We need a controller computer for our wafer sorters, about 150 a year. It runs the robot and the aligner over RS-232 (four 9-way ports), reads wafer marks through our PCI image card, and takes sensor signals on a PCI I/O card with a 25-way socket. Both cards are half-length, 160 x 107 mm. It also needs a 25-way printer port, a 3.5 inch hard disk, and a 3.5 inch diskette drive that people can use from the front. Some fabs will swap two of the serial ports for a full-length ISA card, 338 x 122 mm.

It lives on a shelf under the load ports, cables at the back, in a space 460 x 190 x 200 mm high, not counting plugs. The shelf has four M4 screws coming up from below on 364 x 124 mm. One person lifts it in, so 8 kg at most. It runs round the clock at up to 40 °C, on 100 to 240 V mains. Dust has to be kept off the electronics, and cleaning whatever catches it must not mean opening the box or taking it off the shelf. For repairs it goes on a small trolley with no room to lay big parts down. Any card should come out without disturbing the drive cables, which have cost us too many service calls. Whatever swings or lifts should need no more than 15 N and stay open by itself. No bare mains terminal may be in reach with the box open, and every panel must be within 0.1 ohm of the earth pin.

Money matters, but a stopped sorter costs more, so think middle of the range. We have a normal sheet metal and machine shop with welding, painting and assembly, and the usual outside suppliers for circuit boards, castings, mouldings, plating, extrusions and catalogue parts.

---

**Six slots, and no room for a motherboard**

The ports set the slot count. A PC card bracket is 120 mm long and takes two 9-way ports, one above the other, so four ports need two cards. The image card, the I/O card, the printer socket and the processor take one slot each. That makes six, at the standard 20.32 mm pitch.

An ATX motherboard is 244 mm deep and the shelf gives 190. A 170 mm Mini-ITX board fits but has one slot. So the sockets go on a passive backplane, and the processor becomes a card like the others. It is a bought PC/104-Plus module on a full-length carrier, and the two lift out as one unit. Slot 1 also has an ISA socket and an end rail, so a 338 mm card can replace the serial card there.

Seating a card may take 100 N. Thirteen standoffs hold the backplane, set between and beside the sockets.

**Where the drives go**

The cards fill most of the length. The ports sit 13 mm inside the rear face; then come 338 mm of card, the rail bracket, a 25 mm fan and a filter well. The total is 400 mm.

Beside the cards there is one lane for the supply, 40.5 mm wide. The drives cannot join it. Supply, disk and diskette drive in line are 150 + 147 + 145 = 442 mm, and the supply's 50 mm mains plug takes that past 460. On edge beside the supply, the two would take 51.5 mm of width right between the fan and the half-length cards, and shut off much of their air.

So the drives lie above the cards. An ISA card's top edge is at 141.5 mm, the drive frame rests on the case's rim at 144, and the disk's top is at 175.3, under a lid of 178 mm outside height.

**Getting at cards under the drives**

A fixed bridge would trap the cards, and a loose one would have to be unplugged and laid somewhere. The drives therefore sit on a hinged frame of 1.2 mm galvanised steel. Two 3 mm steel arms carry it on shoulder screws along the far wall. With two locking screws out, it swings 125 degrees.

Frame and drives weigh about 1.7 kg, or 17 N, centred 76 mm from the pivot. Lifting at the near edge, 157 mm out, takes 17 x 76 / 157 = 8 N. Fully open, the weight lies 45 mm beyond the pivot, and a screw in each arm rests on its hinge post with 17 x 45 / 19.3 / 2 = 20 N.

Both drive ribbons are clamped under the frame, 41.5 mm from the hinge line, and a free loop from there to the processor follows the swing. When the frame is shut, rubber under it presses 0.5 mm onto the ISA and PCI cards' top edges to hold them down. Folding tolerances and the rubber's set could use that up, so the tolerances still have to be added up.

A card comes up 9 mm out of its socket, moves 6 mm forward so that its ports leave the window, then lifts out. A full-length card has 6.4 mm free at the rail's floor for this.

**A lid that stays with the box**

A lift-off cover would need a place on the trolley, so the lid is hinged too, on the side opposite the frame's hinge. It weighs about 0.8 kg. Raising its far edge takes 8 N x 78 / 162 = 4 N. At 95 degrees its skirt meets the near wall, and the weight is by then well past the pivots.

That stop acts only 6.5 mm from the pivot line, so the lid's own weight presses on the wall with 8 x 39 / 6.5 = 48 N. A welded angle in each hinge-side corner carries this from the skirt to the lid's ends, where the pivots are.

**Filtered air from the front**

A rear fan would need 80 mm beside a 125.5 mm card cage, which is more than 190. It would also suck dust in at every seam. An 80 mm fan at the front blows inward through a foam filter and should keep the case at slight overpressure. The filter comes out from the front after two screws.

Air runs along the cards and the heat sink and leaves through slots in the lid's rear end and the far wall. The supply's own fan blows toward the same wall slots. I expect 60 W of heat and about 11 l/s with a clean filter, so the air warms by 60 / (11 x 1.16) = 5 K.

**Mains in one corner**

Inlet, fuse and earth studs sit together at the rear, under an earthed steel guard. Ending level with the cage's face, it would stop 13 mm short of the rear panel and let a 12 mm test finger in. So its top and bottom run on beside the cage, to 2 mm from the panel. They leave a gap of 8 mm next to the cage's wall, because the guard must move 7.5 mm sideways to come off its studs before it can slide forward and out. A sheathed cord leaves the guard through a gland and plugs into the supply. The front switch works the supply's enable line, so no mains reaches the front. At 100 V and a power factor of 0.6, the expected 60 W draw 60 / (100 x 0.6) = 1 A, and the fuse is 3.15 A.

**Making 150 a year**

Moulds or casting dies would not pay at this volume. The case is 1 mm DC01 steel, laser cut and folded with one inside radius of 1 mm. The front panel, filter cover and card cage are turret punched. The cage also gets its tapped collars and tongue bridges on the punch, which a laser cannot form. End panels, hinge posts, pivot plates and the rail bracket are spot welded to the body, and the fan bracket to the front panel, then all are powder coated together with threads and earth points masked. The cage, drive frame, trays, guard and supply brackets are galvanised sheet and need no paint. Pivot parts are 3 mm steel, thick enough to tap M3.

The heat sink is sawn from extruded profile. Backplane, carrier, serial cards and front control board are made as circuit boards. Supply, drives, fan, processor module, sockets, card rails, clinch fasteners and screws are bought.

**Order of assembly**

1. Clinch fasteners into the bare sheet, weld, coat.
2. Fit the cage, inlet and fuse holder. Connect the mains cores with the guard hanging on its cord, then slide the guard toward the rear panel, push it onto its studs and fasten it.
3. Fit the front controls, fan, filter and backplane.
4. Push in the cards, then fit the supply and its leads.
5. Hang the frame, mount the drives, plug them in and swing the frame once to its stop.
6. Fit the lid, labels and feet, then test earth and insulation.

**Check against the brief**

- Space 460 x 190 x 200 mm: met, about 410 x 168 x 182 over inlet screws, rocker, labels and feet.
- Shelf screws on 364 x 124 mm: met, with four M4 sleeves.
- 8 kg: met, 6.9 kg by adding up the parts.
- Ports, drives and the full-length ISA card: met. All six slots are in use, so there is no spare.
- Cards out without disturbing the drive cables: met for five slots, missed for the processor. The drives stay plugged in, but four ribbons must come off the processor card, two of them the drives'. These two must plug into a drive controller on the backplane, which is then no longer passive and serves the card over the ISA bus. Whether the bought module starts from a disk there has to be tested.
- 15 N and stays open: met for the lid's force, with 4 N. To be tested for the frame, whose 8 N leaves out the stiffness of its cables. Missed for holding the lid open safely. I estimate that a push of more than about 10 N on the open lid bends its corners. A hand leaning there pushes harder, so a stay at each end must stop the lid before its skirt meets the wall. How the stays clear the swinging frame has to be worked out.
- 40 °C round the clock: to be tested. I estimate the disk near 50 °C against its limit of 60, with a clean filter. A clogged one eats into that margin, so the test must also set how often to clean it. Whether fan and disk last in continuous running has to be settled with their makers.
- No room to lay big parts down: met for lid and drives, which stay on the case.
- Dust kept off the electronics: to be tested, since the overpressure must hold with the supply's fan running too.
- Dust filter cleaned on the shelf: met, two screws at the front.
- Mains terminals out of reach: to be tested with the 12 mm finger. All are under the guard, and its widest gap is 8 mm. Only the finger's narrow tip can enter there, and the nearest terminal, on the fuse holder, is √(16² + 6²) = 17 mm away.
- 0.1 ohm to every panel: to be tested on each unit with the box shut. It depends on masked patches and toothed washers. Missed for lid and frame with the box open, since opening it takes out the screws that earth them. Each also needs an earth strap.
- 100 to 240 V: met by the supply's rating.
- Middle-range cost: not costed. Suppliers' prices and shop hours must be added up before release.

**Weak lid, no earth straps, ribbons in the way**

The model that follows still has the lid without stays, lid and frame without earth straps, and the drive ribbons on the processor card. All three hold up its release.

design.py (build123d, millimetres) builds the pieces and their assembly, and ends with product, the parts list, where each made piece names the folder of its shop programs. Its other words: bodies: what moves as one, the first standing still; joins: how the copies of a body hold; joints: a tree, each at 0 in the pose drawn; after: joints that move first; holds_by: the pair that keeps a setting, or hand, or load; stops: copies that meet at the end of a range; order: each copy with the way it comes from, and how far; show: about six seconds of the product at work; yearly: how many are made in a year; spec: the ratings, loads, sizes and flows of such a product; harnesses: wires and cables with their ends, holds and runs, cut to length. Part 1 of 3:

FILE: design.py
"""Wafer sorter controller: a six-slot shoebox computer with a swinging lid and drive frame."""
from math import acos, atan2, cos, degrees, radians, sin, tan

from build123d import *


# Case. Heights count from the floor's underside; the ports are at the rear, -x.
LENGTH, WIDTH, HEIGHT = 400, 168, 178
T, R = 1, 1  # sheet, inside radius of every bend
BEND = R + T
RELIEF = 1
CORNER_R = 2
SIDE_Y = WIDTH / 2
END_X = LENGTH / 2 - T  # where the end panels lie on the body
RIM_Z, RIM_L = 144, 368
FLANGE_W, LIP_H, EAR_W = 14, 12, 11
PANEL_H = 132.5
FOOT_H, SLEEVE_L = 3.5, 4  # bolted down, the rubber foot gives until its steel sleeve bears
FEET = [(x, y) for x in (-182, 182) for y in (-62, 62)]  # for the sorter's M4 screws
M3_CLEAR, M3_LOOSE, M3_CLINCH, M4_SLEEVE, COLLAR_H = 3.4, 3.6, 4.2, 7.1, 1.1

# Lid
SKIRT_H, LID_PLAY, CORNER_GAP, PIVOT_R = 33, 0.3, 0.5, 6
LID_X = END_X + LID_PLAY + T
PIVOT_Y, PIVOT_Z = PIVOT_R - SIDE_Y, PANEL_H + PIVOT_R
LOCK_Y = SIDE_Y - 7  # line of the closing and near cage screws
PIVOT_HEAD_D, PIVOT_HEAD_H = 8, 2.5
SHOULDER_D, SHOULDER_PLAY, LID_SHOULDER, LID_SCREW_HOLE = 6, 0.3, 1.5, 4
PLATE_Y, PLATE_Z = (-81.5, -70.5), (112, 143.5)  # the tapped plate behind each pivot
TIE_LEG, TIE_H, TIE_Z = 12, 26, 161.5
LABEL_T, PORT_LABEL, RATING_LABEL = 0.1, (43, 70), (25, 35)
PORT_LABEL_AT, RATING_LABEL_AT = (-176.5, -44), (-185.5, 63.5)

# Card slots: PC brackets at 20.32 pitch
SLOT_PITCH = 20.32
SLOTS = [-58 + k * SLOT_PITCH for k in range(6)]
CAGE_X, SHELF_Z, CAGE_Y = -187, 124.5, (-69.5, 56)
WINDOW_W, WINDOW_Z, CAGE_EAR, CAGE_OPENING_Z = 14, (22, 115), (12, 13), (16, 119.5)
CAGE_SCREWS = [(y, z) for y in (-LOCK_Y, 63) for z in (20, 102)]
BRACKET_T, BRACKET_W, BRACKET_L, TONGUE_W, TONGUE_L, TONGUE_LEAD = 0.8, 18.4, 120, 10.2, 7.3, 2
TAB_L, TAB_SHIFT, TAB_OUT, TAB_SCREW_X, TAB_SCREW_Y = 11.4, 3.2, 2.2, 5.08, 9.2
BRIDGE_L, BRIDGE_W, BRIDGE_H, BRIDGE_Z = 15, 4, 2.4, 8
JACK_PITCH, WIDE_PITCH, JACK_D, JACK_LEAD = 25, 47, 2.85, 0.635  # DE-9 and DB-25 shells, 4-40 threads
SERIAL_PORTS, WIDE_Z, VIDEO_Z, NETWORK_Z, KEYBOARD_Z = (88, 50), 76, 88, 58, 38
NETWORK_H, KEYBOARD_H = 6.7, 3.9  # socket axis above the card

# Boards: ISA, 5 V PCI and PICMG 1.0 edges, PC/104-Plus module
PCB_T, BOARD_HOLE, STANDOFF_H, SOCKET_H, SOCKET_W, SOCKET_DEPTH = 1.6, 3.2, 10, 15.5, 9, 7.5
BOARD_Z = STANDOFF_H + PCB_T
CARD_X, CARD_Z, CARD_OFFSET = CAGE_X + 2 * BRACKET_T, BOARD_Z + SOCKET_H - SOCKET_DEPTH, 7.1
PORT_H = CARD_OFFSET - PCB_T / 2
LONG_CARD, SHORT_CARD, ISA_CARD_H, PCI_CARD_H, FINGER_H = 338, 160, 121.9, 106.7, 7.6
ISA_PIN, PCI_PIN, HOST_PIN = 21.6, 42.4, 175  # first contact, from the card's bracket edge
ISA_TABS, PCI_TABS = [(-2.4, 78.6), (84, 132)], [(-1.1, 61.9), (63.8, 78.6)]  # from the first contact
ISA_SOCKETS = [(CARD_X + ISA_PIN, y - CARD_OFFSET) for y in SLOTS[:3]]
PCI_SOCKETS = [(CARD_X + PCI_PIN, y + CARD_OFFSET) for y in SLOTS[2:]]
HOST_SOCKETS = [(CARD_X + HOST_PIN, y - CARD_OFFSET) for y in SLOTS[1:3]]
SERIAL_SLOTS, HOST_SLOT, (CAPTURE_SLOT, SIGNAL_SLOT, PRINTER_SLOT) = SLOTS[0:3:2], SLOTS[1], SLOTS[3:]
RAILS_Y = [y for _, y in ISA_SOCKETS[:2]]  # the other slots take half-length cards
BACKPLANE = [(-184, -72), (80, -72), (80, 37), (-20, 37), (-20, 58), (-184, 58)]
POWER_PLUG, SWITCH_PLUG, FAN_PLUG = (34, 27), (72, 12), (74, 26)  # on the backplane
STANDOFFS = ([(x, y) for x in (-174, -81.2, -22) for y in (-55, -34.6)] + [(75, -34.6)]  # between the ISA and processor sockets,
             + [(x, y) for x in (-152, -56) for y in (0, 40.5)]  # at both ends of the PCI sockets
             + [(POWER_PLUG[0] + x, POWER_PLUG[1]) for x in (-29, 29)])  # and of the power socket
MODULE_PLUG, PANEL_PLUG = (-180, 108), (-315, 108)  # on the processor card
DSUB_PEGS, VIDEO_PEGS = (8.7, JACK_PITCH, 3.2), (10.5, JACK_PITCH, 3.2)  # from the bracket edge, pitch, hole
NETWORK_PEGS, NETWORK_LEGS, KEYBOARD_PEGS = (10.1, 11.4, 3.25), (13.15, 15.5, 1.6), (9.4, 13.1, 2.3)
MODULE_AT, MODULE_SIZE, STACK_H, SPREADER_H = (-250, 69), (90.2, 95.9), 15.24, 6
MODULE_HOLES = [(40, 42.9), (-40, 42.9), (36.2, -42.9), (-37.5, -42.9)]
ISA_STACK, PCI_STACK = (38.7, 35.2), (28.4, -38.9)  # contact B1 of the one, A1 of the other
SINK_L, SINK_W, SINK_H, SINK_BASE, FIN_T, FIN_PITCH, FINS = 76, 64, 20, 4, 1.6, 6, 9
SINK_SCREWS = [(x, y) for x in (-30, 30) for y in (-28.5, 28.5)]
SINK_AT = (0, -2)  # on the module

# Air way and card rails. A field of slots is (length, width, pitches, counts)
INTAKE, EXHAUST = (18, 4, (20.5, 6), (4, 14)), (14, 3.5, (6, 17), (21, 2))
SIDE_VENTS, SIDE_VENTS_AT = (20, 4, (24, 8), (4, 10)), (-62, 56)  # in the far wall, behind the supply's fan
FAN_Y, FAN_Z, FAN_SIZE, FAN_T, FAN_BORE, FAN_PITCH = -14, 72, 80, 25, 76, 71.5
FAN_HOLES = [(u * FAN_PITCH / 2, v * FAN_PITCH / 2) for u in (-1, 1) for v in (-1, 1)]
WELL, WELL_DEPTH, FILTER_T = 92, 9, 10
MESH, MESH_PITCH = 10, 11.5
FAN_X = END_X - WELL_DEPTH
COVER_SIZE, COVER_SCREWS = (116, 102), (-52, 52)
GUIDE_X, GUIDE_H, RAIL_DEPTH, PEG_D, PEGS_Z, PEG_LAND = 161, 138, 12.5, 4.5, (42, 122), 6

# Mains, supply and controls
INLET_Y, INLET_Z, INLET_CUT, INLET_SCREWS = 67, 72, (20, 28), (-20, 20)  # IEC C14; earth toward the far wall, live next to the fuse
FUSE_Z, FUSE_CUT, FUSE_THREAD = 38, (12.7, 12), 12.5  # holder for a 5 x 20 fuse: hole and its flat
MAINS_ROOM = (27, 97)
GUARD_X, GUARD_Y, GUARD_Z, GUARD_SIZE = -186, 55, 63, (64, 70)  # the cover over all mains terminals
GUARD_TONGUE, GUARD_LIFT = (11, 9), 7.5  # top and bottom run on beside the cage, far enough from its wall for the guard to come off its studs
GUARD_STUDS, GLAND_Y, GLAND_D = [(GUARD_SIZE[0] + 7, v) for v in (-25, 25)], 72, 12
EARTH_X, EARTHS_Z = -156, (88, 52)  # on the far wall, under the guard
SUPPLY_X, SUPPLY_Y, SUPPLY_SIZE = 75, 61.5, (150, 40.5, 81.5)  # 1U
SUPPLY_SCREW_Z, SUPPLY_FOOT, SUPPLY_PAIR = 12, 10, (-7, 7)
SUPPLY_STUDS = [(SUPPLY_X + s * (SUPPLY_SIZE[0] / 2 + SUPPLY_FOOT), SUPPLY_Y) for s in (-1, 1)]
SUPPLY_REAR, SUPPLY_FRONT = (SUPPLY_X + s * SUPPLY_SIZE[0] / 2 for s in (-1, 1))
PLUG_Y, PLUG_Z, PLUG_L = 67, GUARD_Z + 2, 50  # the supply's own inlet, in its rear end
CONTROL_Y, ROCKER_Z, ROCKER_CUT = 57, 32, (13, 19.2)
PANEL_BOARD, PANEL_BOARD_Z, PANEL_GAP = (24, 76), 91, 14
PANEL_POSTS, LAMPS, RESET, RESET_H = (-33, 33), (23, 14), 5, 13
USB_PORTS, USB_SIZE = [(-5, -16), (5, -16)], (5.8, 13.2)
USB_LEGS, USB_LEG = [(1.3, -6.57), (-2.9, 0), (1.3, 6.57)], (2.3, 1.3)  # slots for the shell of an upright USB-A socket
PANEL_HEADER = (0, -3.4)

# Drive frame with two 3.5 inch bays
HINGE_Y, HINGE_Z = SIDE_Y - FLANGE_W + EAR_W / 2, 152
HINGE_T, HINGE_PLAY, FRAME_OPEN = 3, 0.4, 125
ARM_SHOULDER = HINGE_T + 2 * HINGE_PLAY
POST_X, POST_Z, POST_TIP = END_X - T - HINGE_T, (99, 174), 7.5
ARM_W, ARM_Z, ARM_SCREWS, STOP_R, STOP_D = 12, 138, (-10, 52), 21, 5.5
FRAME_T, FRAME_LIP, FRAME_ENDS, UPSTAND = 1.2, 14, (-68, 60), (320, 10)
FRAME_X = POST_X - HINGE_PLAY - HINGE_T
FRAME_LOCKS = [(x, -HINGE_Y) for x in (-120, 120)]
DRIVE_W, BAY_W, DISK_L, DISK_H, DISKETTE_L, DISKETTE_H = 101.6, 102.2, 147, 26.1, 145, 25.4
DISK_SCREWS, DISKETTE_SCREWS = (101.6, 6.35, 28.5), (90, 5, 25)  # side holes: pitch, height, from plug end or bezel
DISK_X, BEZEL_X, BEZEL_PLAY, EJECT_H = -100, 197.5, 0.5, 3
DISKETTE_X = BEZEL_X - DISKETTE_SCREWS[2] - DISKETTE_SCREWS[0] / 2
DRIVE_WINDOW, CABLE_WINDOW, CABLE_X, WINDOW_R = (70, 50), (62, 100), 16, 5
TRAY_EAR, TRAY_FOOT_W = (14, 16), 15
TRAY_FEET = [(x, y) for x in (-27, 27) for y in (-60, 60)]
GROMMET_H, GROMMET_D, GROMMET_BORE, SQUEEZE = 5, 7.5, 5, 0.5
FRAME_Z = RIM_Z + FRAME_T
DISK_TRAY_Z = FRAME_Z + (GROMMET_H - T) / 2
PAD_X, PAD_L, PAD_W, PAD_T = -50, 2 * SLOT_PITCH + 8, 10, 3
CARD_STOP_H = RIM_Z - CARD_Z - PCI_CARD_H + SQUEEZE

# Connectors, clips and ties
PIN_PITCH, RIBBON_T, IDC_W, IDC_DEPTH, IDC_EXIT, BOX_W, BOX_H = 2.54, 1, 6.4, 6.5, 2.7, 9, 9  # IEC 60603-13 box headers
DISK_WAYS, DISKETTE_WAYS, PRINTER_WAYS = 40, 34, 26
DRIVE_HEADERS = {DISK_WAYS: (-7, 43.5, BOX_W / 2), DISKETTE_WAYS: (-7, 39, 1.5 * BOX_W)}  # mouths of the module's stacked right-angle header
PRINTER_HEADER = (42.5, WIDE_Z - CARD_Z - MODULE_AT[1], BOX_H)
PORTS_AT, PORTS_SIZE = (41.5, 23.5), (6.5, 29.5, 6)  # the module's DF11 header
DRIVE_PLUG_Z, DISK_DATA_Y, DISKETTE_DATA_Y, DRIVE_POWER_Y, PLUG_TIGHT = 6, -14, -6, 35, 0.04  # the power plugs hold by friction
DISK_POWER, DISKETTE_POWER = (21, 6.2, 9, 15), (10, 3.6, 6, 8)  # plug's nose: width, height, depth; length outside
LOOM_EXIT, DRIVE_EXIT = (70, 60, 12), (72, 75, 5)  # bushes in the supply's front: y, z, bore
PAD_SIZE, CLIP_BORE, MOUNT_H = 19, 3.6, 4  # self-adhesive clips and tie mounts
CLIPS = [(x, 26) for x in (105, 140)]  # on the floor
LOOM_TIES, DRIVE_TIES = [(x, LOOM_EXIT[1]) for x in (135, 75)], [(125, DRIVE_EXIT[0]), (55, 55)]  # on the supply's side and top
FRAME_TIE, TIE_SLOT, TIE_WEB = (20, 59), (5, 2), 5  # two slots in the drive frame
CLAMP_W, CLAMP_H, CLAMP_FOOT, CLAMP_HOLE, CLAMP_PEGS = 12, 3, 1.2, 3.2, (-3.5, 3.5)  # push-in flat cable clamps:
CLAMP_Y, PRINTER_CLAMP_X = 34, -134  # one under the drive frame, one on the mains guard
CORD_D, CORD_TIE = 6.3, (-75, 119)  # on the far wall, above the vents
# Nets in the order of the pins
ATX_LOOM = "+3V3 +3V3 GND +5V GND +5V GND GOOD +5VSB +12V +3V3 -12V GND ON# GND GND GND -5V +5V +5V"
PANEL_LEAD = "USB1+ USB1- GND FUSED DISK# BUTTON# FUSED GND USB2- USB2+"  # each pair side by side, next to a ground
PORTS_LEAD = "USB2- RED USB2+ GREEN USB1- BLUE USB1+ HSYNC GND VSYNC SCL SDA GND TAP GND USB0- DISK# USB0+ BUTTON# TX+ CLOCK TX- GND RX+ GND RX-"

# Open, the skirt's edge meets the near wall, and each arm's stop screw meets its post.
LID_OPEN = 2 * degrees(atan2(HEIGHT - SKIRT_H - PIVOT_Z, PIVOT_R))
STOP_ANGLE = radians(FRAME_OPEN) + acos(-(EAR_W + STOP_D) / 2 / STOP_R)
STOP_Y, STOP_Z = STOP_R * cos(STOP_ANGLE), STOP_R * sin(STOP_ANGLE)  # from the pivot

X, Y, Z = Vector(1, 0, 0), Vector(0, 1, 0), Vector(0, 0, 1)
CUT = Mode.SUBTRACT
SIDES = (-1, 1)


# ---- Features used throughout

def area(u0, u1, v0, v1, mode=Mode.ADD):
    """A rectangle between limits, in the open sketch."""
    with Locations(((u0 + u1) / 2, (v0 + v1) / 2)):
        Rectangle(abs(u1 - u0), abs(v1 - v0), mode=mode)


def block(x0, x1, y0, y1, z0, z1, mode=Mode.ADD):
    """A box between limits, in the open part."""
    with Locations(((x0 + x1) / 2, (y0 + y1) / 2, (z0 + z1) / 2)):
        Box(abs(x1 - x0), abs(y1 - y0), abs(z1 - z0), mode=mode)


def rod(d, z0, z1, places=((0, 0),), mode=Mode.ADD):
    """Upright cylinders between two heights, in the open part."""
    with Locations(*[(x, y, (z0 + z1) / 2) for x, y in places]):
        Cylinder(d / 2, abs(z1 - z0), mode=mode)


def rounds(d, places, mode=CUT):
    """Circles in the open sketch."""
    with Locations(*places):
        Circle(d / 2, mode=mode)


def slots(field, rotation=0, mode=CUT):
    """A field of vent slots in the open sketch."""
    length, width, pitches, counts = field
    with GridLocations(*pitches, *counts):
        SlotOverall(length, width, rotation=rotation, mode=mode)


def flange(corner, toward, rise, length, height, t=T):
    """A square bend and its leg. The sheet runs toward the outer corner and turns to rise."""
    with BuildPart() as leg:
        with BuildSketch(Plane(corner, toward, toward.cross(rise))):
            with Locations((-R - t, R + t)):
                Circle(R + t)
                Circle(R, mode=CUT)
                Rectangle(R + t, R + t, align=(Align.MIN, Align.MAX), mode=Mode.INTERSECT)
            area(-t, 0, R + t, height)
        extrude(amount=length / 2, both=True)
    return leg.part


def dee(width, height, radius, rotation=90):
    """The outline of a D-sub shell, long side upright."""
    with BuildSketch() as outline:
        Trapezoid(width + 2 * radius * (tan(radians(50)) - 1), height, 80, rotation=rotation)
        fillet(outline.vertices(), radius)
    return outline.sketch


def keyed(d, across):
    """A circle with one flat."""
    with BuildSketch() as outline:
        Circle(d / 2)
        area(-d, d, across - d / 2, d, CUT)
    return outline.sketch


# ---- Case

def make_body():
    wall_x, wall_top, inner_y = END_X - BEND, RIM_Z - BEND, SIDE_Y - FLANGE_W
    flange_foot = BEND + RELIEF
    with BuildPart() as body:
        with BuildSketch():
            Rectangle(2 * wall_x, WIDTH - 2 * BEND)
            rounds(M3_CLINCH, STANDOFFS)
            rounds(M4_SLEEVE, FEET)
            rounds(3, SUPPLY_STUDS)
        extrude(amount=T)
        for s in SIDES:
            add(flange((0, s * SIDE_Y, 0), s * Y, Z, 2 * wall_x, wall_top))
            add(flange((0, s * SIDE_Y, RIM_Z), Z, -s * Y, RIM_L, FLANGE_W))
            add(flange((s * END_X, 0, 0), s * X, Z, 2 * (inner_y - RELIEF), LIP_H))
            for e in SIDES:
                add(flange((e * END_X, s * SIDE_Y, (wall_top + flange_foot) / 2), e * X, -s * Y, wall_top - flange_foot, FLANGE_W))
        ends = [Plane.YZ.offset(x) for x in (-END_X, END_X - T)]
        with BuildSketch(*ends):  # ears for the lid's pivots and screws
            rounds(EAR_W, [(s * HINGE_Y, wall_top - RELIEF) for s in SIDES], Mode.ADD)
        extrude(amount=T)
        with BuildSketch(*ends):
            rounds(M3_CLEAR, [(PIVOT_Y, PIVOT_Z)], Mode.ADD)
            rounds(M3_LOOSE, [(LOCK_Y, PIVOT_Z)], Mode.ADD)
        extrude(amount=T, mode=CUT)
        with BuildSketch(ends[0]):  # cage screws, room for inlet and fuse
            rounds(M3_LOOSE, CAGE_SCREWS[:2], Mode.ADD)
            with Locations((INLET_Y, sum(MAINS_ROOM) / 2)):
                RectangleRounded(INLET_CUT[0] + 2, MAINS_ROOM[1] - MAINS_ROOM[0], CORNER_R)
        extrude(amount=T, mode=CUT)
        with BuildSketch(Plane.XZ.offset(-SIDE_Y)):  # earth and guard studs, exhaust
            rounds(4, [(EARTH_X, z) for z in EARTHS_Z], Mode.ADD)
            rounds(3, [(GUARD_X + u, GUARD_Z + v) for u, v in GUARD_STUDS], Mode.ADD)
            with Locations(SIDE_VENTS_AT):
                slots(SIDE_VENTS, mode=Mode.ADD)
        extrude(amount=T, mode=CUT)
        rod(M3_CLINCH, RIM_Z - T, RIM_Z, FRAME_LOCKS, CUT)
    return body.part


def panel_outline():
    """An end panel. The lid rests only on its far corner, by the closing screw."""
    with BuildSketch() as outline:
        area(-SIDE_Y, SIDE_Y, 0, PANEL_H)
        fillet(outline.vertices().group_by(Axis.Y)[0], CORNER_R)
        area(-SIDE_Y, SIDE_Y - FLANGE_W, PANEL_H - RELIEF, PANEL_H, CUT)
    return outline.sketch


def make_rear_panel():
    with BuildPart() as panel:
        with BuildSketch():
            add(panel_outline())
            area(CAGE_Y[0] + T, CAGE_Y[1] - BEND, *CAGE_OPENING_Z, CUT)
            with Locations((INLET_Y, INLET_Z)):
                Rectangle(*INLET_CUT, mode=CUT)
                rounds(M3_CLINCH, [(0, v) for v in INLET_SCREWS])
            with Locations((INLET_Y, FUSE_Z)):
                add(keyed(*FUSE_CUT), mode=CUT)
            rounds(M3_LOOSE, CAGE_SCREWS)
        extrude(amount=T)
    return panel.part


def make_front_panel():
    with BuildPart() as panel:
        with BuildSketch():
            add(panel_outline())
            area(RELIEF - DRIVE_W / 2, DRIVE_W / 2 - RELIEF, PANEL_H - RELIEF, FRAME_Z + BEND - BEZEL_PLAY)  # shuts the lid's notch under the drive
            with Locations((FAN_Y, FAN_Z)):
                Rectangle(WELL - 2 * T, WELL - 2 * T, mode=CUT)
                rounds(M3_CLINCH, [(u, 0) for u in COVER_SCREWS])
            with Locations((CONTROL_Y, ROCKER_Z)):
                Rectangle(*ROCKER_CUT, mode=CUT)
            with Locations((CONTROL_Y, PANEL_BOARD_Z)):
                rounds(M3_CLINCH, [(0, v) for v in PANEL_POSTS])
                rounds(M3_CLEAR, [(0, v) for v in LAMPS])
                rounds(M3_CLINCH, [(0, RESET)])
                with Locations(*USB_PORTS):
                    Rectangle(USB_SIZE[0] + 0.8, USB_SIZE[1] + 0.8, mode=CUT)
        extrude(amount=T)
    return panel.part


def make_lid():
    top_x, top_y, depth = LID_X - BEND, SIDE_Y - BEND, HEIGHT - PANEL_H
    pivot = (PIVOT_Y, PIVOT_Z - HEIGHT)
    with BuildPart() as lid:
        with BuildSketch():
            Rectangle(2 * top_x, 2 * (top_y - RELIEF / 2))
            Rectangle(2 * (top_x - RELIEF / 2), 2 * top_y)
        extrude(amount=-T)
        for s in SIDES:
            add(flange((0, s * SIDE_Y, 0), s * Y, -Z, 2 * top_x - RELIEF, SKIRT_H))
            add(flange((s * LID_X, 0, 0), s * X, -Z, 2 * top_y - RELIEF, SKIRT_H))
            block(T + CORNER_GAP - LID_X, LID_X - T - CORNER_GAP, s * SIDE_Y, s * (SIDE_Y - T), -SKIRT_H, -BEND - RELIEF / 2)
        ends = [Plane.YZ.offset(x) for x in (-LID_X, LID_X - T)]
        with BuildSketch(*ends) as end:
            area(-SIDE_Y, SIDE_Y, -depth, -BEND - RELIEF / 2)
            fillet(end.vertices().group_by(Axis.Y)[0].sort_by(Axis.X)[0], PIVOT_R)
            rounds(SHOULDER_D + SHOULDER_PLAY, [pivot])
            rounds(LID_SCREW_HOLE, [(LOCK_Y, pivot[1])])
        extrude(amount=T)
        with BuildSketch(ends[0]):  # exhaust
            with Locations((0, -(depth + BEND) / 2)):
                slots(EXHAUST, 90, Mode.ADD)
        extrude(amount=T, mode=CUT)
        with BuildSketch(ends[1]) as notch:  # open downward, so that the lid lifts past a loaded diskette drive's button
            area(-DRIVE_W / 2 - BEZEL_PLAY, DRIVE_W / 2 + BEZEL_PLAY, -depth, FRAME_Z + BEND + DISKETTE_H + BEZEL_PLAY - HEIGHT)
            fillet(notch.vertices().group_by(Axis.Y)[-1], R)
        extrude(amount=T, mode=CUT)
    return lid.part


def make_lid_corner():
    """An angle that ties skirt to end, and so leads the opening stop's force to the pivot."""
    with BuildPart() as corner:
        with BuildSketch():
            area(BEND, TIE_LEG, -TIE_H / 2, TIE_H / 2)
        extrude(amount=T)
        add(flange((0, 0, 0), -X, Z, TIE_H, TIE_LEG))
    return corner.part


def make_pivot_plate():
    """Backs the body's flange and takes the lid's pivot screw."""
    with BuildPart() as plate:
        with BuildSketch() as outline:
            area(*(y - PIVOT_Y for y in PLATE_Y), *(z - PIVOT_Z for z in PLATE_Z))
            fillet(outline.vertices(), 1.5)
            rounds(3, [(0, 0)])  # M3
        extrude(amount=HINGE_T / 2, both=True)
    return plate.part


def cut_piece(length, width, thickness, radius=1):
    with BuildPart() as piece:
        with BuildSketch():
            RectangleRounded(length, width, radius)
        extrude(amount=thickness)
    return piece.part


def make_port_label():
    return cut_piece(*PORT_LABEL, LABEL_T)


def make_rating_label():
    return cut_piece(*RATING_LABEL, LABEL_T)


# ---- Air way

def make_fan_bracket():
    """A well for the filter, with the seat of an 80 mm fan. Its mesh keeps foam and fingers off the blades."""
    half = WELL / 2 + T
    floor, side = 2 * (half - BEND), 2 * (half - BEND) - RELIEF
    with BuildPart() as bracket:
        with BuildSketch():
            Rectangle(floor, side)
            Rectangle(side, floor)
            with Locations(*[cell for cell in GridLocations(MESH_PITCH, MESH_PITCH, 7, 7) if cell.position.length < FAN_BORE / 2]):
                Rectangle(MESH, MESH, mode=CUT)
            rounds(5.3, FAN_HOLES)
        extrude(amount=T)
        for s in SIDES:
            add(flange((s * half, 0, 0), s * X, Z, side, WELL_DEPTH - CORNER_GAP))
            add(flange((0, s * half, 0), s * Y, Z, side, WELL_DEPTH - BEND))
            add(flange((0, s * WELL / 2, WELL_DEPTH), Z, s * Y, side, LIP_H))
    return bracket.part


def make_filter():
    """The cover presses it onto the mesh and over the fan screws' heads."""
    return cut_piece(WELL - 3, WELL - 3, FILTER_T, CORNER_R)


def make_filter_cover():
    with BuildPart() as cover:
        with BuildSketch():
            RectangleRounded(*COVER_SIZE, CORNER_R)
            slots(INTAKE)
            rounds(M3_CLEAR, [(u, 0) for u in COVER_SCREWS])
        extrude(amount=T)
    return cover.part


# ---- Card cage

def make_card_cage():
    """Six PC bracket windows; the origin lies in the face that the brackets bear on."""
    near, far = CAGE_Y
    foot, top = LIP_H + RELIEF, SHELF_Z - BEND - RELIEF
    left, right = near + BEND + RELIEF, far - BEND - RELIEF
    with BuildPart() as cage:
        with BuildSketch():
            area(near + BEND, far - BEND, T + 0.5, top)
            area(left, right, foot, SHELF_Z - BEND)
            with Locations(*[(y, 0) for y in SLOTS]):
                area(-WINDOW_W / 2, WINDOW_W / 2, *WINDOW_Z, CUT)
                with Locations((0, BRIDGE_Z)):
                    Rectangle(BRIDGE_L, BRIDGE_W, mode=CUT)
        extrude(amount=-T)
        with BuildSketch(Plane.XZ.offset(-BRIDGE_Z)):  # bridges that take the tongues
            for y in SLOTS:
                ramp = [(y - BRIDGE_L / 2, 0), (y - BRIDGE_L / 2 + BRIDGE_H, BRIDGE_H), (y + BRIDGE_L / 2 - BRIDGE_H, BRIDGE_H), (y + BRIDGE_L / 2, 0)]
                Polygon(*[(u, v - T) for u, v in ramp], *ramp[::-1], align=None)
        extrude(amount=BRIDGE_W / 2, both=True)
        add(flange(((left + right) / 2, SHELF_Z, 0), Y, -Z, right - left, TAB_L))
        block(right, far + BEND, SHELF_Z - T, SHELF_Z, -TAB_L, -BEND)
        with Locations(*[Plane((y + TAB_SCREW_Y, SHELF_Z - T, -TAB_SCREW_X), X, -Y) for y in SLOTS]):  # drawn collars, tapped M3
            rod(3 + T, 0, COLLAR_H)
            rod(3, -T, COLLAR_H, mode=CUT)
        for s, y, depth, screws in ((-1, near, END_X - T + CAGE_X, CAGE_SCREWS[:2]), (1, far, END_X + CAGE_X, CAGE_SCREWS[2:])):
            add(flange((y, (foot + top) / 2, 0), s * X, -Z, top - foot, depth - BEND))
            for _, z in screws:
                add(flange((y - s * T, z, -depth), -Z, s * X, *CAGE_EAR))
            rod(M3_CLINCH, -depth, T - depth, screws, CUT)
    return cage.part


def card_bracket(dsubs, windows=(), pitch=JACK_PITCH):
    """PC card bracket, 18.4 x 120; the origin is on its outer face, under the tab."""
    half, neck = BRACKET_W / 2, TONGUE_L - BRACKET_L
    taper = (BRACKET_W - TONGUE_W) / 2
    with BuildPart() as bracket:
        with BuildSketch() as leg:
            area(-half, half, neck + taper, -R - RELIEF)
            area(TAB_SHIFT - half, half, neck + taper, -R)
            area(-TONGUE_W / 2, TONGUE_W / 2, -BRACKET_L, neck)
            Polygon((-TONGUE_W / 2, neck), (TONGUE_W / 2, neck), (half, neck + taper), (-half, neck + taper), align=None)
            chamfer(leg.vertices().group_by(Axis.Y)[0], TONGUE_LEAD)
            for z in dsubs:
                with Locations((0, z - SHELF_Z)):
                    add(dee(pitch - 5.5, 10, 1.5), mode=CUT)
                    rounds(3.1, [(0, s * pitch / 2) for s in SIDES])
            for y, z, width, height in windows:
                with Locations((y, z - SHELF_Z)):
                    RectangleRounded(width, height, 0.5, mode=CUT)
        extrude(amount=BRACKET_T)
        add(flange((TAB_SHIFT / 2, BRACKET_T, BRACKET_T), Y, -Z, BRACKET_W - TAB_SHIFT, TAB_L + BRACKET_T, BRACKET_T))
        block(half, half + TAB_OUT, 0, BRACKET_T, -TAB_L, -R - RELIEF)
        with BuildSketch(Plane.XZ):  # notch for the screw
            with Locations((TAB_SCREW_Y + TAB_SHIFT, -TAB_SCREW_X)):
                SlotCenterToCenter(2 * TAB_SHIFT, M3_LOOSE)
        extrude(amount=-BRACKET_T, mode=CUT)
    return bracket.part


def make_printer_bracket():
    return card_bracket([WIDE_Z], pitch=WIDE_PITCH)


def make_serial_bracket():
    return card_bracket(SERIAL_PORTS)


def make_processor_bracket():
    return card_bracket([VIDEO_Z], [(NETWORK_H - PORT_H, NETWORK_Z, 11.4, 13), (KEYBOARD_H - PORT_H, KEYBOARD_Z, *USB_SIZE)])


def make_guide_bracket():
    """Carries the rails of the two long slots; it is cut away behind the fan."""
    wall, foot, edge = T - SIDE_Y, T + BEND, RAILS_Y[-1] + PEG_LAND
    with BuildPart() as bracket:
        with BuildSketch():
            area(wall + BEND, edge, foot + RELIEF, GUIDE_H)
            area(wall + BEND + RELIEF, edge, foot, GUIDE_H)
            area(RAILS_Y[0] + PEG_LAND, edge, PEGS_Z[0] + PEG_LAND, PEGS_Z[1] - PEG_LAND, CUT)
            rounds(PEG_D + 0.1, [(y, z) for y in RAILS_Y for z in PEGS_Z])
        extrude(amount=T)
        add(flange((wall, (foot + RELIEF + GUIDE_H) / 2, T), -X, -Z, GUIDE_H - foot - RELIEF, FLANGE_W))
        add(flange(((wall + BEND + RELIEF + edge) / 2, T, T), -Y, -Z, edge - wall - BEND - RELIEF, FLANGE_W))
    return bracket.part


def make_supply_bracket():
    width, foot = 30, SUPPLY_FOOT + 6
    with BuildPart() as bracket:
        with BuildSketch() as plan:
            area(BEND, foot, -width / 2, width / 2)
            fillet(plan.vertices().group_by(Axis.X)[-1], CORNER_R)
            rounds(M3_LOOSE, [(SUPPLY_FOOT, 0)])
        extrude(amount=T)
        add(flange((0, 0, 0), -X, Z, width, SUPPLY_SCREW_Z + 6))
        with BuildSketch(Plane.YZ):
            rounds(M3_LOOSE, [(y, SUPPLY_SCREW_Z) for y in SUPPLY_PAIR], Mode.ADD)
        extrude(amount=T, mode=CUT)
    return bracket.part


def make_mains_guard():
    """An earthed box over inlet, fuse holder and earth studs, open to the far wall; the supply's cord leaves by a gland in its end."""
    (length, height), depth = GUARD_SIZE, SIDE_Y - T - GUARD_Y
    side, end = length - BEND - RELIEF, height - 2 * (BEND + RELIEF)
    with BuildPart() as guard:
        with BuildSketch():
            area(0, side, BEND - height / 2, height / 2 - BEND)
            area(0, length - BEND, -end / 2, end / 2)
            rounds(CLAMP_HOLE, [(PRINTER_CLAMP_X - GUARD_X + u, GUARD_Z - WIDE_Z) for u in CLAMP_PEGS])
        extrude(amount=T)
        for s in SIDES:
            add(flange((side / 2, s * height / 2, 0), s * Y, Z, side, depth - CORNER_GAP))
            block(-GUARD_TONGUE[0], 0, s * height / 2, s * (height / 2 - T), GUARD_TONGUE[1], depth - CORNER_GAP)
        add(flange((length, 0, 0), X, Z, end, depth - BEND))
        add(flange((length - T, 0, depth), Z, X, end, FLANGE_W))
        rod(M3_LOOSE, depth - T, depth, GUARD_STUDS, CUT)
        with Locations(Plane((length, 0, GLAND_Y - GUARD_Y), Y, X)):
            rod(GLAND_D + 0.3, -T, 0, mode=CUT)
    return guard.part


# ---- Drive frame

def make_hinge_post():
    """Carries the frame's pivot, where the origin is, and a lid screw, and its edge stops the arm. The taper clears the lid's skirt."""
    half, (foot, top) = EAR_W / 2, (z - HINGE_Z for z in POST_Z)
    with BuildPart() as post:
        with BuildSketch() as outline:
            Polygon((-half, foot), (half, foot), (half, 0), (POST_TIP - half, top), (-half, top), align=None)
            fillet(outline.vertices().filter_by(lambda corner: abs(corner.Y) > 1), 1.5)
            rounds(3, [(0, 0), (LOCK_Y - HINGE_Y, PIVOT_Z - HINGE_Z)])  # M3
        extrude(amount=HINGE_T / 2, both=True)
    return post.part


def make_hinge_arm():
    """The origin is on the pivot."""
    screws = [(y - HINGE_Y, ARM_Z - HINGE_Z) for y in ARM_SCREWS]
    with BuildPart() as arm:
        with BuildSketch():
            Polygon(screws[1], (STOP_Y, STOP_Z), (0, 0), align=None)
            offset(amount=ARM_W / 2)
            with Locations(((screws[0][0] + screws[1][0]) / 2, screws[0][1])):
                SlotCenterToCenter(ARM_SCREWS[1] - ARM_SCREWS[0], ARM_W)
            rounds(SHOULDER_D + SHOULDER_PLAY, [(0, 0)])
            rounds(M3_LOOSE, screws)
            rounds(3, [(STOP_Y, STOP_Z)])  # M3
        extrude(amount=HINGE_T / 2, both=True)
    return arm.part


def make_drive_frame():
    """Long edges turned up, ends turned down for the hinge arms."""
    bend, near = R + FRAME_T, BEND - SIDE_Y
    with BuildPart() as frame:
        with BuildSketch():
            area(bend - FRAME_X, FRAME_X - bend, near + bend, HINGE_Y - bend)
            with Locations((DISK_X, 0), (DISKETTE_X, 0)):
                RectangleRounded(*DRIVE_WINDOW, WINDOW_R, mode=CUT)
            with Locations((CABLE_X, 0)):
                RectangleRounded(*CABLE_WINDOW, WINDOW_R, mode=CUT)
            rounds(M3_CLINCH, [(x + u, v) for x in (DISK_X, DISKETTE_X) for u, v in TRAY_FEET])
            rounds(M3_LOOSE, FRAME_LOCKS)
            rounds(CLAMP_HOLE, [(RIBBON_X, CLAMP_Y + v) for v in CLAMP_PEGS])
            with Locations(FRAME_TIE), GridLocations(TIE_WEB + TIE_SLOT[1], 0, 2, 1):
                SlotOverall(*TIE_SLOT, rotation=90, mode=CUT)
        extrude(amount=FRAME_T)
        add(flange((0, near, 0), -Y, Z, RIM_L, FRAME_LIP, FRAME_T))
        add(flange((0, HINGE_Y, 0), Y, Z, *UPSTAND, FRAME_T))
        for s in SIDES:
            add(flange((s * FRAME_X, sum(FRAME_ENDS) / 2, FRAME_T), s * X, -Z, FRAME_ENDS[1] - FRAME_ENDS[0], FRAME_LIP, FRAME_T))
        with BuildSketch(Plane.YZ):
            rounds(M3_CLINCH, [(y, ARM_Z - RIM_Z) for y in ARM_SCREWS], Mode.ADD)
        extrude(amount=FRAME_X, both=True, mode=CUT)
    return frame.part


def drive_tray(foot_hole, screws, screw_hole):
    """A plate for a 3.5 inch drive, with four feet, and four ears that the screws draw onto the drive."""
    (foot_x, foot_y), (pitch, height, _) = TRAY_FEET[-1], screws
    half = BAY_W / 2 + T
    with BuildPart() as tray:
        with BuildSketch():
            Rectangle(pitch + TRAY_EAR[0], 2 * (half - BEND - RELIEF))
            with GridLocations(pitch, 0, 2, 1):
                Rectangle(TRAY_EAR[0], 2 * (half - BEND))
            with GridLocations(2 * foot_x, 0, 2, 1):
                SlotCenterToCenter(2 * foot_y, TRAY_FOOT_W, rotation=90)
            RectangleRounded(*DRIVE_WINDOW, WINDOW_R, mode=CUT)
            rounds(foot_hole, TRAY_FEET)
        extrude(amount=T)
        for s in SIDES:
            for e in SIDES:
                add(flange((e * pitch / 2, s * half, 0), s * Y, Z, *TRAY_EAR))
        with BuildSketch(Plane.XZ):
            rounds(screw_hole, [(e * pitch / 2, BEND + height) for e in SIDES], Mode.ADD)
        extrude(amount=half, both=True, mode=CUT)
    return tray.part


def make_disk_tray():
    return drive_tray(GROMMET_D, DISK_SCREWS, 4)


def make_diskette_tray():
    return drive_tray(M3_LOOSE, DISKETTE_SCREWS, M3_CLEAR)


def make_hold_down_pad():
    return cut_piece(PAD_W, PAD_L, PAD_T)


def make_card_stop():
    return cut_piece(PAD_L, CARD_STOP_H, PAD_W)


# ---- Boards. A card's origin is at its bracket edge, level with the fingers' tips

def make_backplane():
    with BuildPart() as board:
        with BuildSketch() as outline:
            Polygon(*BACKPLANE, align=None)
            fillet(outline.vertices(), CORNER_R)
            rounds(BOARD_HOLE, STANDOFFS)
        extrude(amount=PCB_T)
    return board.part


def card_outline(length, height, edges):
    with BuildSketch() as outline:
        area(-length, 0, FINGER_H + 1, height)
        for pin, tabs in edges:
            for start, end in tabs:
                area(-pin - start, -pin - end, 0, height)
        fillet(outline.vertices(), 0.8)
    return outline.sketch


def peg_holes(pegs, z):
    """The two holes that locate a port, in the open sketch."""
    back, pitch, d = pegs
    rounds(d, [(-back, z - CARD_Z + s * pitch / 2) for s in SIDES])


def make_processor_card():
    with BuildPart() as board:
        with BuildSketch():
            add(card_outline(LONG_CARD, ISA_CARD_H, [(ISA_PIN, ISA_TABS), (HOST_PIN, PCI_TABS)]))
            with Locations(MODULE_AT):
                rounds(BOARD_HOLE, MODULE_HOLES)
            peg_holes(VIDEO_PEGS, VIDEO_Z)
            peg_holes(NETWORK_PEGS, NETWORK_Z)
            peg_holes(NETWORK_LEGS, NETWORK_Z)
            peg_holes(KEYBOARD_PEGS, KEYBOARD_Z)
        extrude(amount=PCB_T)
    return board.part


def make_serial_card():
    with BuildPart() as board:
        with BuildSketch():
            add(card_outline(SHORT_CARD, ISA_CARD_H, [(ISA_PIN, ISA_TABS)]))
            for z in SERIAL_PORTS:
                peg_holes(DSUB_PEGS, z)
        extrude(amount=PCB_T)
    return board.part


def make_panel_board():
    with BuildPart() as board:
        with BuildSketch():
            RectangleRounded(*PANEL_BOARD, CORNER_R)
            rounds(BOARD_HOLE, [(0, v) for v in PANEL_POSTS])
            with Locations(*USB_PORTS), Locations(*USB_LEGS):
                SlotOverall(*USB_LEG, mode=CUT)
        extrude(amount=PCB_T)
    return board.part


def make_heat_sink():
    with BuildPart() as sink:
        with BuildSketch(Plane.YZ):
            area(-SINK_W / 2, SINK_W / 2, 0, SINK_BASE)
            with GridLocations(FIN_PITCH, 0, FINS, 1):
                area(-FIN_T / 2, FIN_T / 2, 0, SINK_H)
        extrude(amount=SINK_L / 2, both=True)
        rod(M3_CLEAR, 0, SINK_BASE, SINK_SCREWS, CUT)
    return sink.part


# ---- Bought parts

def make_screw(length, d=3, head_d=5.6, head_h=2.4, shoulder_d=0, shoulder_l=0):
    with BuildPart() as screw:
        rod(head_d, 0, head_h)
        fillet(screw.edges().sort_by(Axis.Z)[-1], head_h / 2)
        with BuildSketch(Plane.XY.offset(head_h)):
            Rectangle(d, d / 4)
            Rectangle(d / 4, d)
        extrude(amount=-head_h / 2, mode=CUT)
        rod(d, -length, 0)
        if shoulder_l:
            rod(shoulder_d, -shoulder_l, 0)
    return screw.part


def make_pivot_screw(shoulder, length):
    """A button head shoulder screw, M3; the origin is under its head."""
    with BuildPart() as screw:
        rod(PIVOT_HEAD_D, 0, PIVOT_HEAD_H)
        fillet(screw.edges().sort_by(Axis.Z)[-1], CORNER_R)
        rod(SHOULDER_D, -shoulder, 0)
        rod(3, -shoulder - length, 0)
        with BuildSketch(Plane.XY.offset(PIVOT_HEAD_H)):
            RegularPolygon(1.25, 6, major_radius=False)
        extrude(amount=-1.6, mode=CUT)
    return screw.part


def make_sleeve(bore, *steps):
    """A round part from (diameter, from, to) steps: clinch nut, standoff, stud, washer, grommet, foot."""
    with BuildPart() as sleeve:
        for d, z0, z1 in steps:
            rod(d, z0, z1)
        if bore:
            rod(bore, min(s[1] for s in steps), max(s[2] for s in steps), mode=CUT)
    return sleeve.part


def make_nut(d, flats, height, stem=0):
    """A hexagon nut or spacer; with a stem, a jackscrew."""
    with BuildPart() as nut:
        with BuildSketch():
            RegularPolygon(flats / 2, 6, major_radius=False)
        extrude(amount=height)
        rod(d, 0.8 if stem else 0, height, mode=CUT)
        if stem:
            rod(d, -stem, 0)
    return nut.part


def make_earth_lug():
    with BuildPart() as lug:
        rod(8, 0, 0.8)
        block(-2, 2, -9, 0, 0, 0.8)
        block(-2, 2, -9, -6, 0, 4)
        rod(4.3, 0, 0.8, mode=CUT)
    return lug.part


def make_edge_socket(tabs):
    """The origin is on the board, at the first contact."""
    with BuildPart() as socket:
        block(tabs[0][0] - 2.7, tabs[-1][1] + 2.7, -SOCKET_W / 2, SOCKET_W / 2, 0, SOCKET_H)
        for start, end in tabs:
            block(start - 0.1, end + 0.1, -0.9, 0.9, SOCKET_H - SOCKET_DEPTH, SOCKET_H, CUT)
    return socket.part


def make_dsub(plug, pitch=JACK_PITCH):
    """DE-9 or DB-25 shell, by the pitch of its screws; the origin is on its flange, on the axis."""
    row = 5 + round((pitch - JACK_PITCH) / 2.77)
    contacts = [(x, 2.77 * (k - (count - 1) / 2)) for x, count in ((-1.42, row), (1.42, row - 1)) for k in range(count)]
    with BuildPart() as dsub:
        block(-PORT_H, PORT_H, -pitch / 2 - 2.9, pitch / 2 + 2.9, -13, 0)
        with BuildSketch():
            if plug:
                add(dee(pitch - 7.3, 9.2, 2.9, -90))
                add(dee(pitch - 8.1, 8.4, 2.5, -90), mode=CUT)
            else:
                add(dee(pitch - 8.7, 7.9, 2.5, -90))
        extrude(amount=6)
        rod(1, 0, 6, contacts, Mode.ADD if plug else CUT)
        rod(JACK_D, -6, 0, [(0, s * pitch / 2) for s in SIDES], CUT)
    return dsub.part


def make_jack(width, height, depth, wall, axis=0):
    """A USB or RJ45 socket, mouth up at the origin; a foot may hold its axis off the card."""
    with BuildPart() as jack:
        block(-width / 2, width / 2, -height / 2, height / 2, -depth, 0)
        if axis:
            block(0, axis, -height / 3, height / 3, -depth, -2)
        block(wall - width / 2, width / 2 - wall, wall - height / 2, height / 2 - wall, 4 - depth, 0, CUT)
        block(-width / 2 + 2 * wall, -width / 2 + 2 * wall + 1.8, -height / 3, height / 3, -depth, -1)
    return jack.part


def stack_bodies(z0, z1):
    """The two PC/104-Plus connectors, in the open part."""
    x, y = ISA_STACK
    block(x - 80, x + 1.3, y - 1.3, y + 3.8, z0, z1)
    block(x - 69.9, x - 19, y + 3.8, y + 8.9, z0, z1)
    x, y = PCI_STACK
    block(x - 59.2, x + 1.2, y - 7.2, y + 1.2, z0, z1)


def make_stack_sockets():
    with BuildPart() as sockets:
        stack_bodies(0, 11)
    return sockets.solids().sort_by(Axis.Y)


def idc_length(ways):
    """The length of the pocket for a ribbon's plug."""
    return ways / 2 * PIN_PITCH + 5


def make_module():
    with BuildPart() as module:
        with BuildSketch():
            Rectangle(*MODULE_SIZE)
            rounds(BOARD_HOLE, MODULE_HOLES)
        extrude(amount=PCB_T)
        stack_bodies(11 - STACK_H, 0)
        block(-34, 34, -30, 30, -4, 0)  # memory in its socket
        with Locations(SINK_AT):  # heat spreader
            block(-SINK_L / 2, SINK_L / 2, -SINK_W / 2, SINK_W / 2, 0, PCB_T + SPREADER_H)
            rod(3, PCB_T, PCB_T + SPREADER_H, SINK_SCREWS, CUT)
        mouths = {ways: Plane(mouth, X, Y) for ways, mouth in DRIVE_HEADERS.items()} | {PRINTER_WAYS: Plane(PRINTER_HEADER, Y, Z)}
        for ways, mouth in mouths.items():
            half = idc_length(ways) / 2
            with Locations((0, 0, PCB_T)), Locations(mouth):
                block(-half - 1.2, half + 1.2, -BOX_W / 2, BOX_W / 2, -BOX_H, 0)
                block(-half, half, -IDC_W / 2, IDC_W / 2, -IDC_DEPTH, 0, CUT)
        width, length, height = PORTS_SIZE
        with Locations((*PORTS_AT, PCB_T)):
            block(-width / 2, width / 2, -length / 2, length / 2, 0, height)
            block(0.6 - width / 2, width / 2 - 0.6, 0.6 - length / 2, length / 2 - 0.6, 1.5, height, CUT)
    return module.part


def make_pci_card():
    """Half-length PCI card; its parts lie on the underside."""
    with BuildPart() as card:
        with BuildSketch():
            add(card_outline(SHORT_CARD, PCI_CARD_H, [(PCI_PIN, PCI_TABS)]))
        extrude(amount=PCB_T)
        with Locations((-90, 55)), GridLocations(45, 40, 2, 2):
            block(-12, 12, -12, 12, -2.5, 0)
    return card.part


def make_fan_frame():
    with BuildPart() as fan:
        with BuildSketch():
            RectangleRounded(FAN_SIZE, FAN_SIZE, 4)
            rounds(FAN_BORE, [(0, 0)])
            rounds(4.3, FAN_HOLES)
        extrude(amount=FAN_T)
        with BuildSketch():  # motor and its struts
            Circle(16)
            Rectangle(FAN_SIZE - 2, 3)
            Rectangle(3, FAN_SIZE - 2)
        extrude(amount=3)
        rod(8, 3, 18)
    return fan.part


def make_fan_rotor():
    with BuildPart() as rotor:
        with PolarLocations(25, 7), Locations(Location((0, 0, 13.5), (45, 0, 0))):
            Box(22, 20, 1.2)
        rod(FAN_BORE - 2, 0, FAN_T, mode=Mode.INTERSECT)
        rod(34, 3.5, FAN_T - 2)
        rod(8.1, 3.5, 18.1, mode=CUT)
    return rotor.part


def make_card_rail():
    """The origin is on its back, between the two split pegs."""
    half = (PEGS_Z[1] - PEGS_Z[0]) / 2
    with BuildPart() as rail:
        block(-3.5, 3.5, -half - 12, half + 12, -RAIL_DEPTH, 0)
        block(-1, 1, -half - 12, half + 12, -RAIL_DEPTH, -2, CUT)
        with Locations((0, -half), (0, half)):
            rod(PEG_D, 0, T + 0.1)
            with Locations((0, 0, T + 0.1)):
                Cone(PEG_D / 2 + 0.4, PEG_D / 2 - 0.4, 2.4, align=(Align.CENTER, Align.CENTER, Align.MIN))
            block(-3, 3, -0.7, 0.7, -1, 4, CUT)
    return rail.part

def coupler(play, pins, pin_t=2):
    """The nose of an IEC 60320 C13 plug, along -z, less the C14 inlet's pins: earth lies 4 off the others' line, and is 3 longer; live is at +y."""
    with BuildPart() as nose:
        with BuildSketch() as outline:
            Rectangle(15.5 + play, 23.5 + play)
            chamfer(outline.vertices().group_by(Axis.X)[-1], 4.5)
        extrude(amount=-17)
        for x, y, length in ((-2, -7, pins), (2, 0, pins + 3), (-2, 7, pins)):
            block(x - 2, x + 2, y - pin_t / 2, y + pin_t / 2, -17, length - 17, CUT)
    return nose.part


def make_supply():
    """Its fan and mains inlet are in the rear end; air comes in, and the leads leave, at the front."""
    length, width, height = SUPPLY_SIZE
    with BuildPart() as supply:
        block(-length / 2, length / 2, -width / 2, width / 2, 0, height)
        for s in SIDES:
            with Locations(Plane((s * length / 2, 0, 0), s * Y, s * X)):
                rod(3, -7, 0, [(y, SUPPLY_SCREW_Z) for y in SUPPLY_PAIR], CUT)
                with Locations((0, 34)), GridLocations(0, 6, 1, 5):  # grilles
                    block(-16, 16, -1.5, 1.5, -3, 0, CUT)
        for y, z, bore in (LOOM_EXIT, DRIVE_EXIT):
            with Locations(Plane((length / 2, y - SUPPLY_Y, z - T), Y, X)):
                rod(bore + 4, 0, 1)
                rod(bore, 0, 1, mode=CUT)
        add(Plane((-length / 2, PLUG_Y - SUPPLY_Y, PLUG_Z - T), -Y, -X) * coupler(0.5, 12), mode=CUT)
    return supply.part


def make_mains_plug():
    with BuildPart() as plug:
        with BuildSketch():
            RectangleRounded(20, 28, 4)
        extrude(amount=PLUG_L - 18)
        rod(10, 0, PLUG_L)
        add(coupler(0, 13, 1.92))  # the contacts grip the pins
    return plug.part


def make_inlet():
    width, height = INLET_CUT[0] - 0.4, INLET_CUT[1] - 0.4
    with BuildPart() as inlet:
        with BuildSketch():
            Rectangle(22, 32)
            SlotCenterToCenter(INLET_SCREWS[1] - INLET_SCREWS[0], 10, rotation=90)
            rounds(M3_CLEAR, [(0, v) for v in INLET_SCREWS])
        extrude(amount=3)
        block(-width / 2, width / 2, -height / 2, height / 2, -24, 0)
        add(Pos(Z=3) * coupler(0.5, 12), mode=CUT)
        with GridLocations(0, 7, 1, 3):  # tabs
            block(-3, 3, -0.4, 0.4, -32, -24)
    return inlet.part


def make_gland():
    with BuildPart() as gland:
        with BuildSketch():
            RegularPolygon(7.5, 6, major_radius=False)
        extrude(amount=3.5)
        rod(GLAND_D, -8, 7)
        rod(16, 5.5, 22)
        fillet(gland.edges().sort_by(Axis.Z)[-1], 3)
        rod(6.5, -8, 22, mode=CUT)
    return gland.part


def make_fuse_holder():
    with BuildPart() as holder:
        with BuildSketch():
            add(keyed(FUSE_THREAD, FUSE_CUT[1] - 0.2))
        extrude(amount=-12)
        rod(10.5, -30, 0)
        rod(15, 0, 2)
        rod(11, 2, 5)
        block(-4, 4, -0.6, 0.6, 3.5, 5, CUT)
        with GridLocations(0, 7, 1, 2):  # tabs
            block(-2.4, 2.4, -0.4, 0.4, -36, -30)
    return holder.part


def make_cable_clip():
    """The leads are pressed in through the slit on top."""
    with BuildPart() as clip:
        block(-PAD_SIZE / 2, PAD_SIZE / 2, -PAD_SIZE / 2, PAD_SIZE / 2, 0, 1)
        with BuildSketch(Plane.YZ):
            area(-1.5, 1.5, 0, MOUNT_H)
            rounds(CLIP_BORE + 2, [(0, MOUNT_H)], Mode.ADD)
            rounds(CLIP_BORE, [(0, MOUNT_H)])
            area(-0.4, 0.4, MOUNT_H, 2 * MOUNT_H, CUT)
        extrude(amount=3, both=True)
    return clip.part


def make_tie_mount():
    """The bundle lies along x, and the tie passes under the bridge."""
    with BuildPart() as mount:
        block(-PAD_SIZE / 2, PAD_SIZE / 2, -PAD_SIZE / 2, PAD_SIZE / 2, 0, 1)
        block(-4, 4, -3, 3, 0, MOUNT_H)
        block(-2, 2, -3, 3, 1, MOUNT_H - 1.2, CUT)
    return mount.part


def make_ribbon_clamp(ways, sheet, tiers):
    """A base on two split pegs, and a latched bar for each ribbon, drawn shut; the ribbons pass along y."""
    width, height, barb = ways * PIN_PITCH / 2 + 1, tiers * CLAMP_H, -sheet - 0.1
    with BuildPart() as clamp:
        with BuildSketch(Plane.XZ):
            area(-width / 3, width / 3, 0, CLAMP_FOOT)
            with Locations((0, CLAMP_FOOT + height / 2)):
                RectangleRounded(width + 6, height, 0.5)
                with GridLocations(0, CLAMP_H, 1, tiers):
                    Rectangle(width, RIBBON_T, mode=CUT)
        extrude(amount=CLAMP_W / 2, both=True)
        with BuildSketch(*[Plane.XZ.offset(y) for y in CLAMP_PEGS]):
            Polygon((1.25, 0), (0.55, 0), (0.55, barb - 1.7), (0.7, barb - 1.7), (1.9, barb), (1.25, barb), align=None)
            mirror(about=Plane.YZ)
        extrude(amount=0.8, both=True)
    return clamp.part


def power_nose(size, tight=0):
    """The nose of a drive's power plug, along -z; two bevels key it."""
    width, height, depth, _ = size
    with BuildPart() as nose:
        with BuildSketch() as outline:
            Rectangle(width + tight, height + tight)
            chamfer(outline.vertices().group_by(Axis.Y)[-1], height / 4)
        extrude(amount=-depth)
    return nose.part


def make_power_plug(size):
    width, height, _, length = size
    with BuildPart() as plug:
        with BuildSketch():
            RectangleRounded(width + 2, height + 1.5, 0.5)
        extrude(amount=length)
        add(power_nose(size, PLUG_TIGHT))
    return plug.part


def make_edge_strip():
    """A rubber channel round the cable window."""
    with BuildPart() as strip:
        for grow, z0, z1, mode in ((3, -1, 0, Mode.ADD), (0, 0, FRAME_T, Mode.ADD), (3, FRAME_T, FRAME_T + 1, Mode.ADD), (-1, -1, FRAME_T + 1, CUT)):
            with BuildSketch(Plane.XY.offset(z0)):
                RectangleRounded(*(size + 2 * grow for size in CABLE_WINDOW), WINDOW_R + grow)
            extrude(amount=z1 - z0, mode=mode)
    return strip.part


def make_switch_body():
    width, height = ROCKER_CUT[0] - 0.2, ROCKER_CUT[1] - 0.2
    with BuildPart() as switch:
        block(-7.5, 7.5, -10.5, 10.5, 0, 2)
        block(-width / 2, width / 2, -height / 2, height / 2, -12, 0)
        block(-5.1, 5.1, -8, 8, -4, 2, CUT)
        with BuildSketch(Plane.YZ):  # catches behind the panel
            for s in SIDES:
                Polygon((s * height / 2, -T), (s * (height / 2 + 0.5), -T), (s * height / 2, -6), align=None)
        extrude(amount=3, both=True)
        with GridLocations(0, 7, 1, 2):
            block(-2.4, 2.4, -0.4, 0.4, -18, -12)
    return switch.part


def make_rocker():
    with BuildPart() as rocker:
        with BuildSketch(Plane.YZ):
            Polygon((-7, -1), (7, -1), (7, 2.4), (0, 3), (-7, 5), align=None)
        extrude(amount=5, both=True)
    return rocker.part


def make_lamp():
    with BuildPart() as lamp:
        rod(3, 0, PANEL_GAP + 1.5)
        fillet(lamp.edges().sort_by(Axis.Z)[-1], 1.4)
        rod(4.6, 0, PANEL_GAP - 4)
    return lamp.part


def make_cap_screw(length):
    with BuildPart() as screw:
        rod(STOP_D, 0, 3)
        rod(3, -length, 0)
        with BuildSketch(Plane.XY.offset(3)):
            RegularPolygon(1.25, 6, major_radius=False)
        extrude(amount=-1.3, mode=CUT)
    return screw.part


def make_reset_switch():
    with BuildPart() as switch:
        block(-3, 3, -3, 3, 0, 4)
        rod(3.6, 1.7, 4, mode=CUT)
    return switch.part


def drive_holes(screws, d):
    """Tapped side holes of a 3.5 inch drive, in the open part."""
    for s in SIDES:
        with Locations(Plane((0, s * DRIVE_W / 2, screws[1]), X, s * Y)):
            rod(d, -6, 0, [(e * screws[0] / 2, 0) for e in SIDES], CUT)


def drive_sockets(x, s, ways, data_y, power):
    """Data and power sockets in the end of a drive that looks along s, in the open part."""
    with Locations((x, data_y, DRIVE_PLUG_Z)):
        Box(2 * IDC_DEPTH, idc_length(ways), IDC_W, mode=CUT)
    with Locations(Plane((x, DRIVE_POWER_Y, DRIVE_PLUG_Z), s * Y, s * X)):
        add(power_nose(power), mode=CUT)
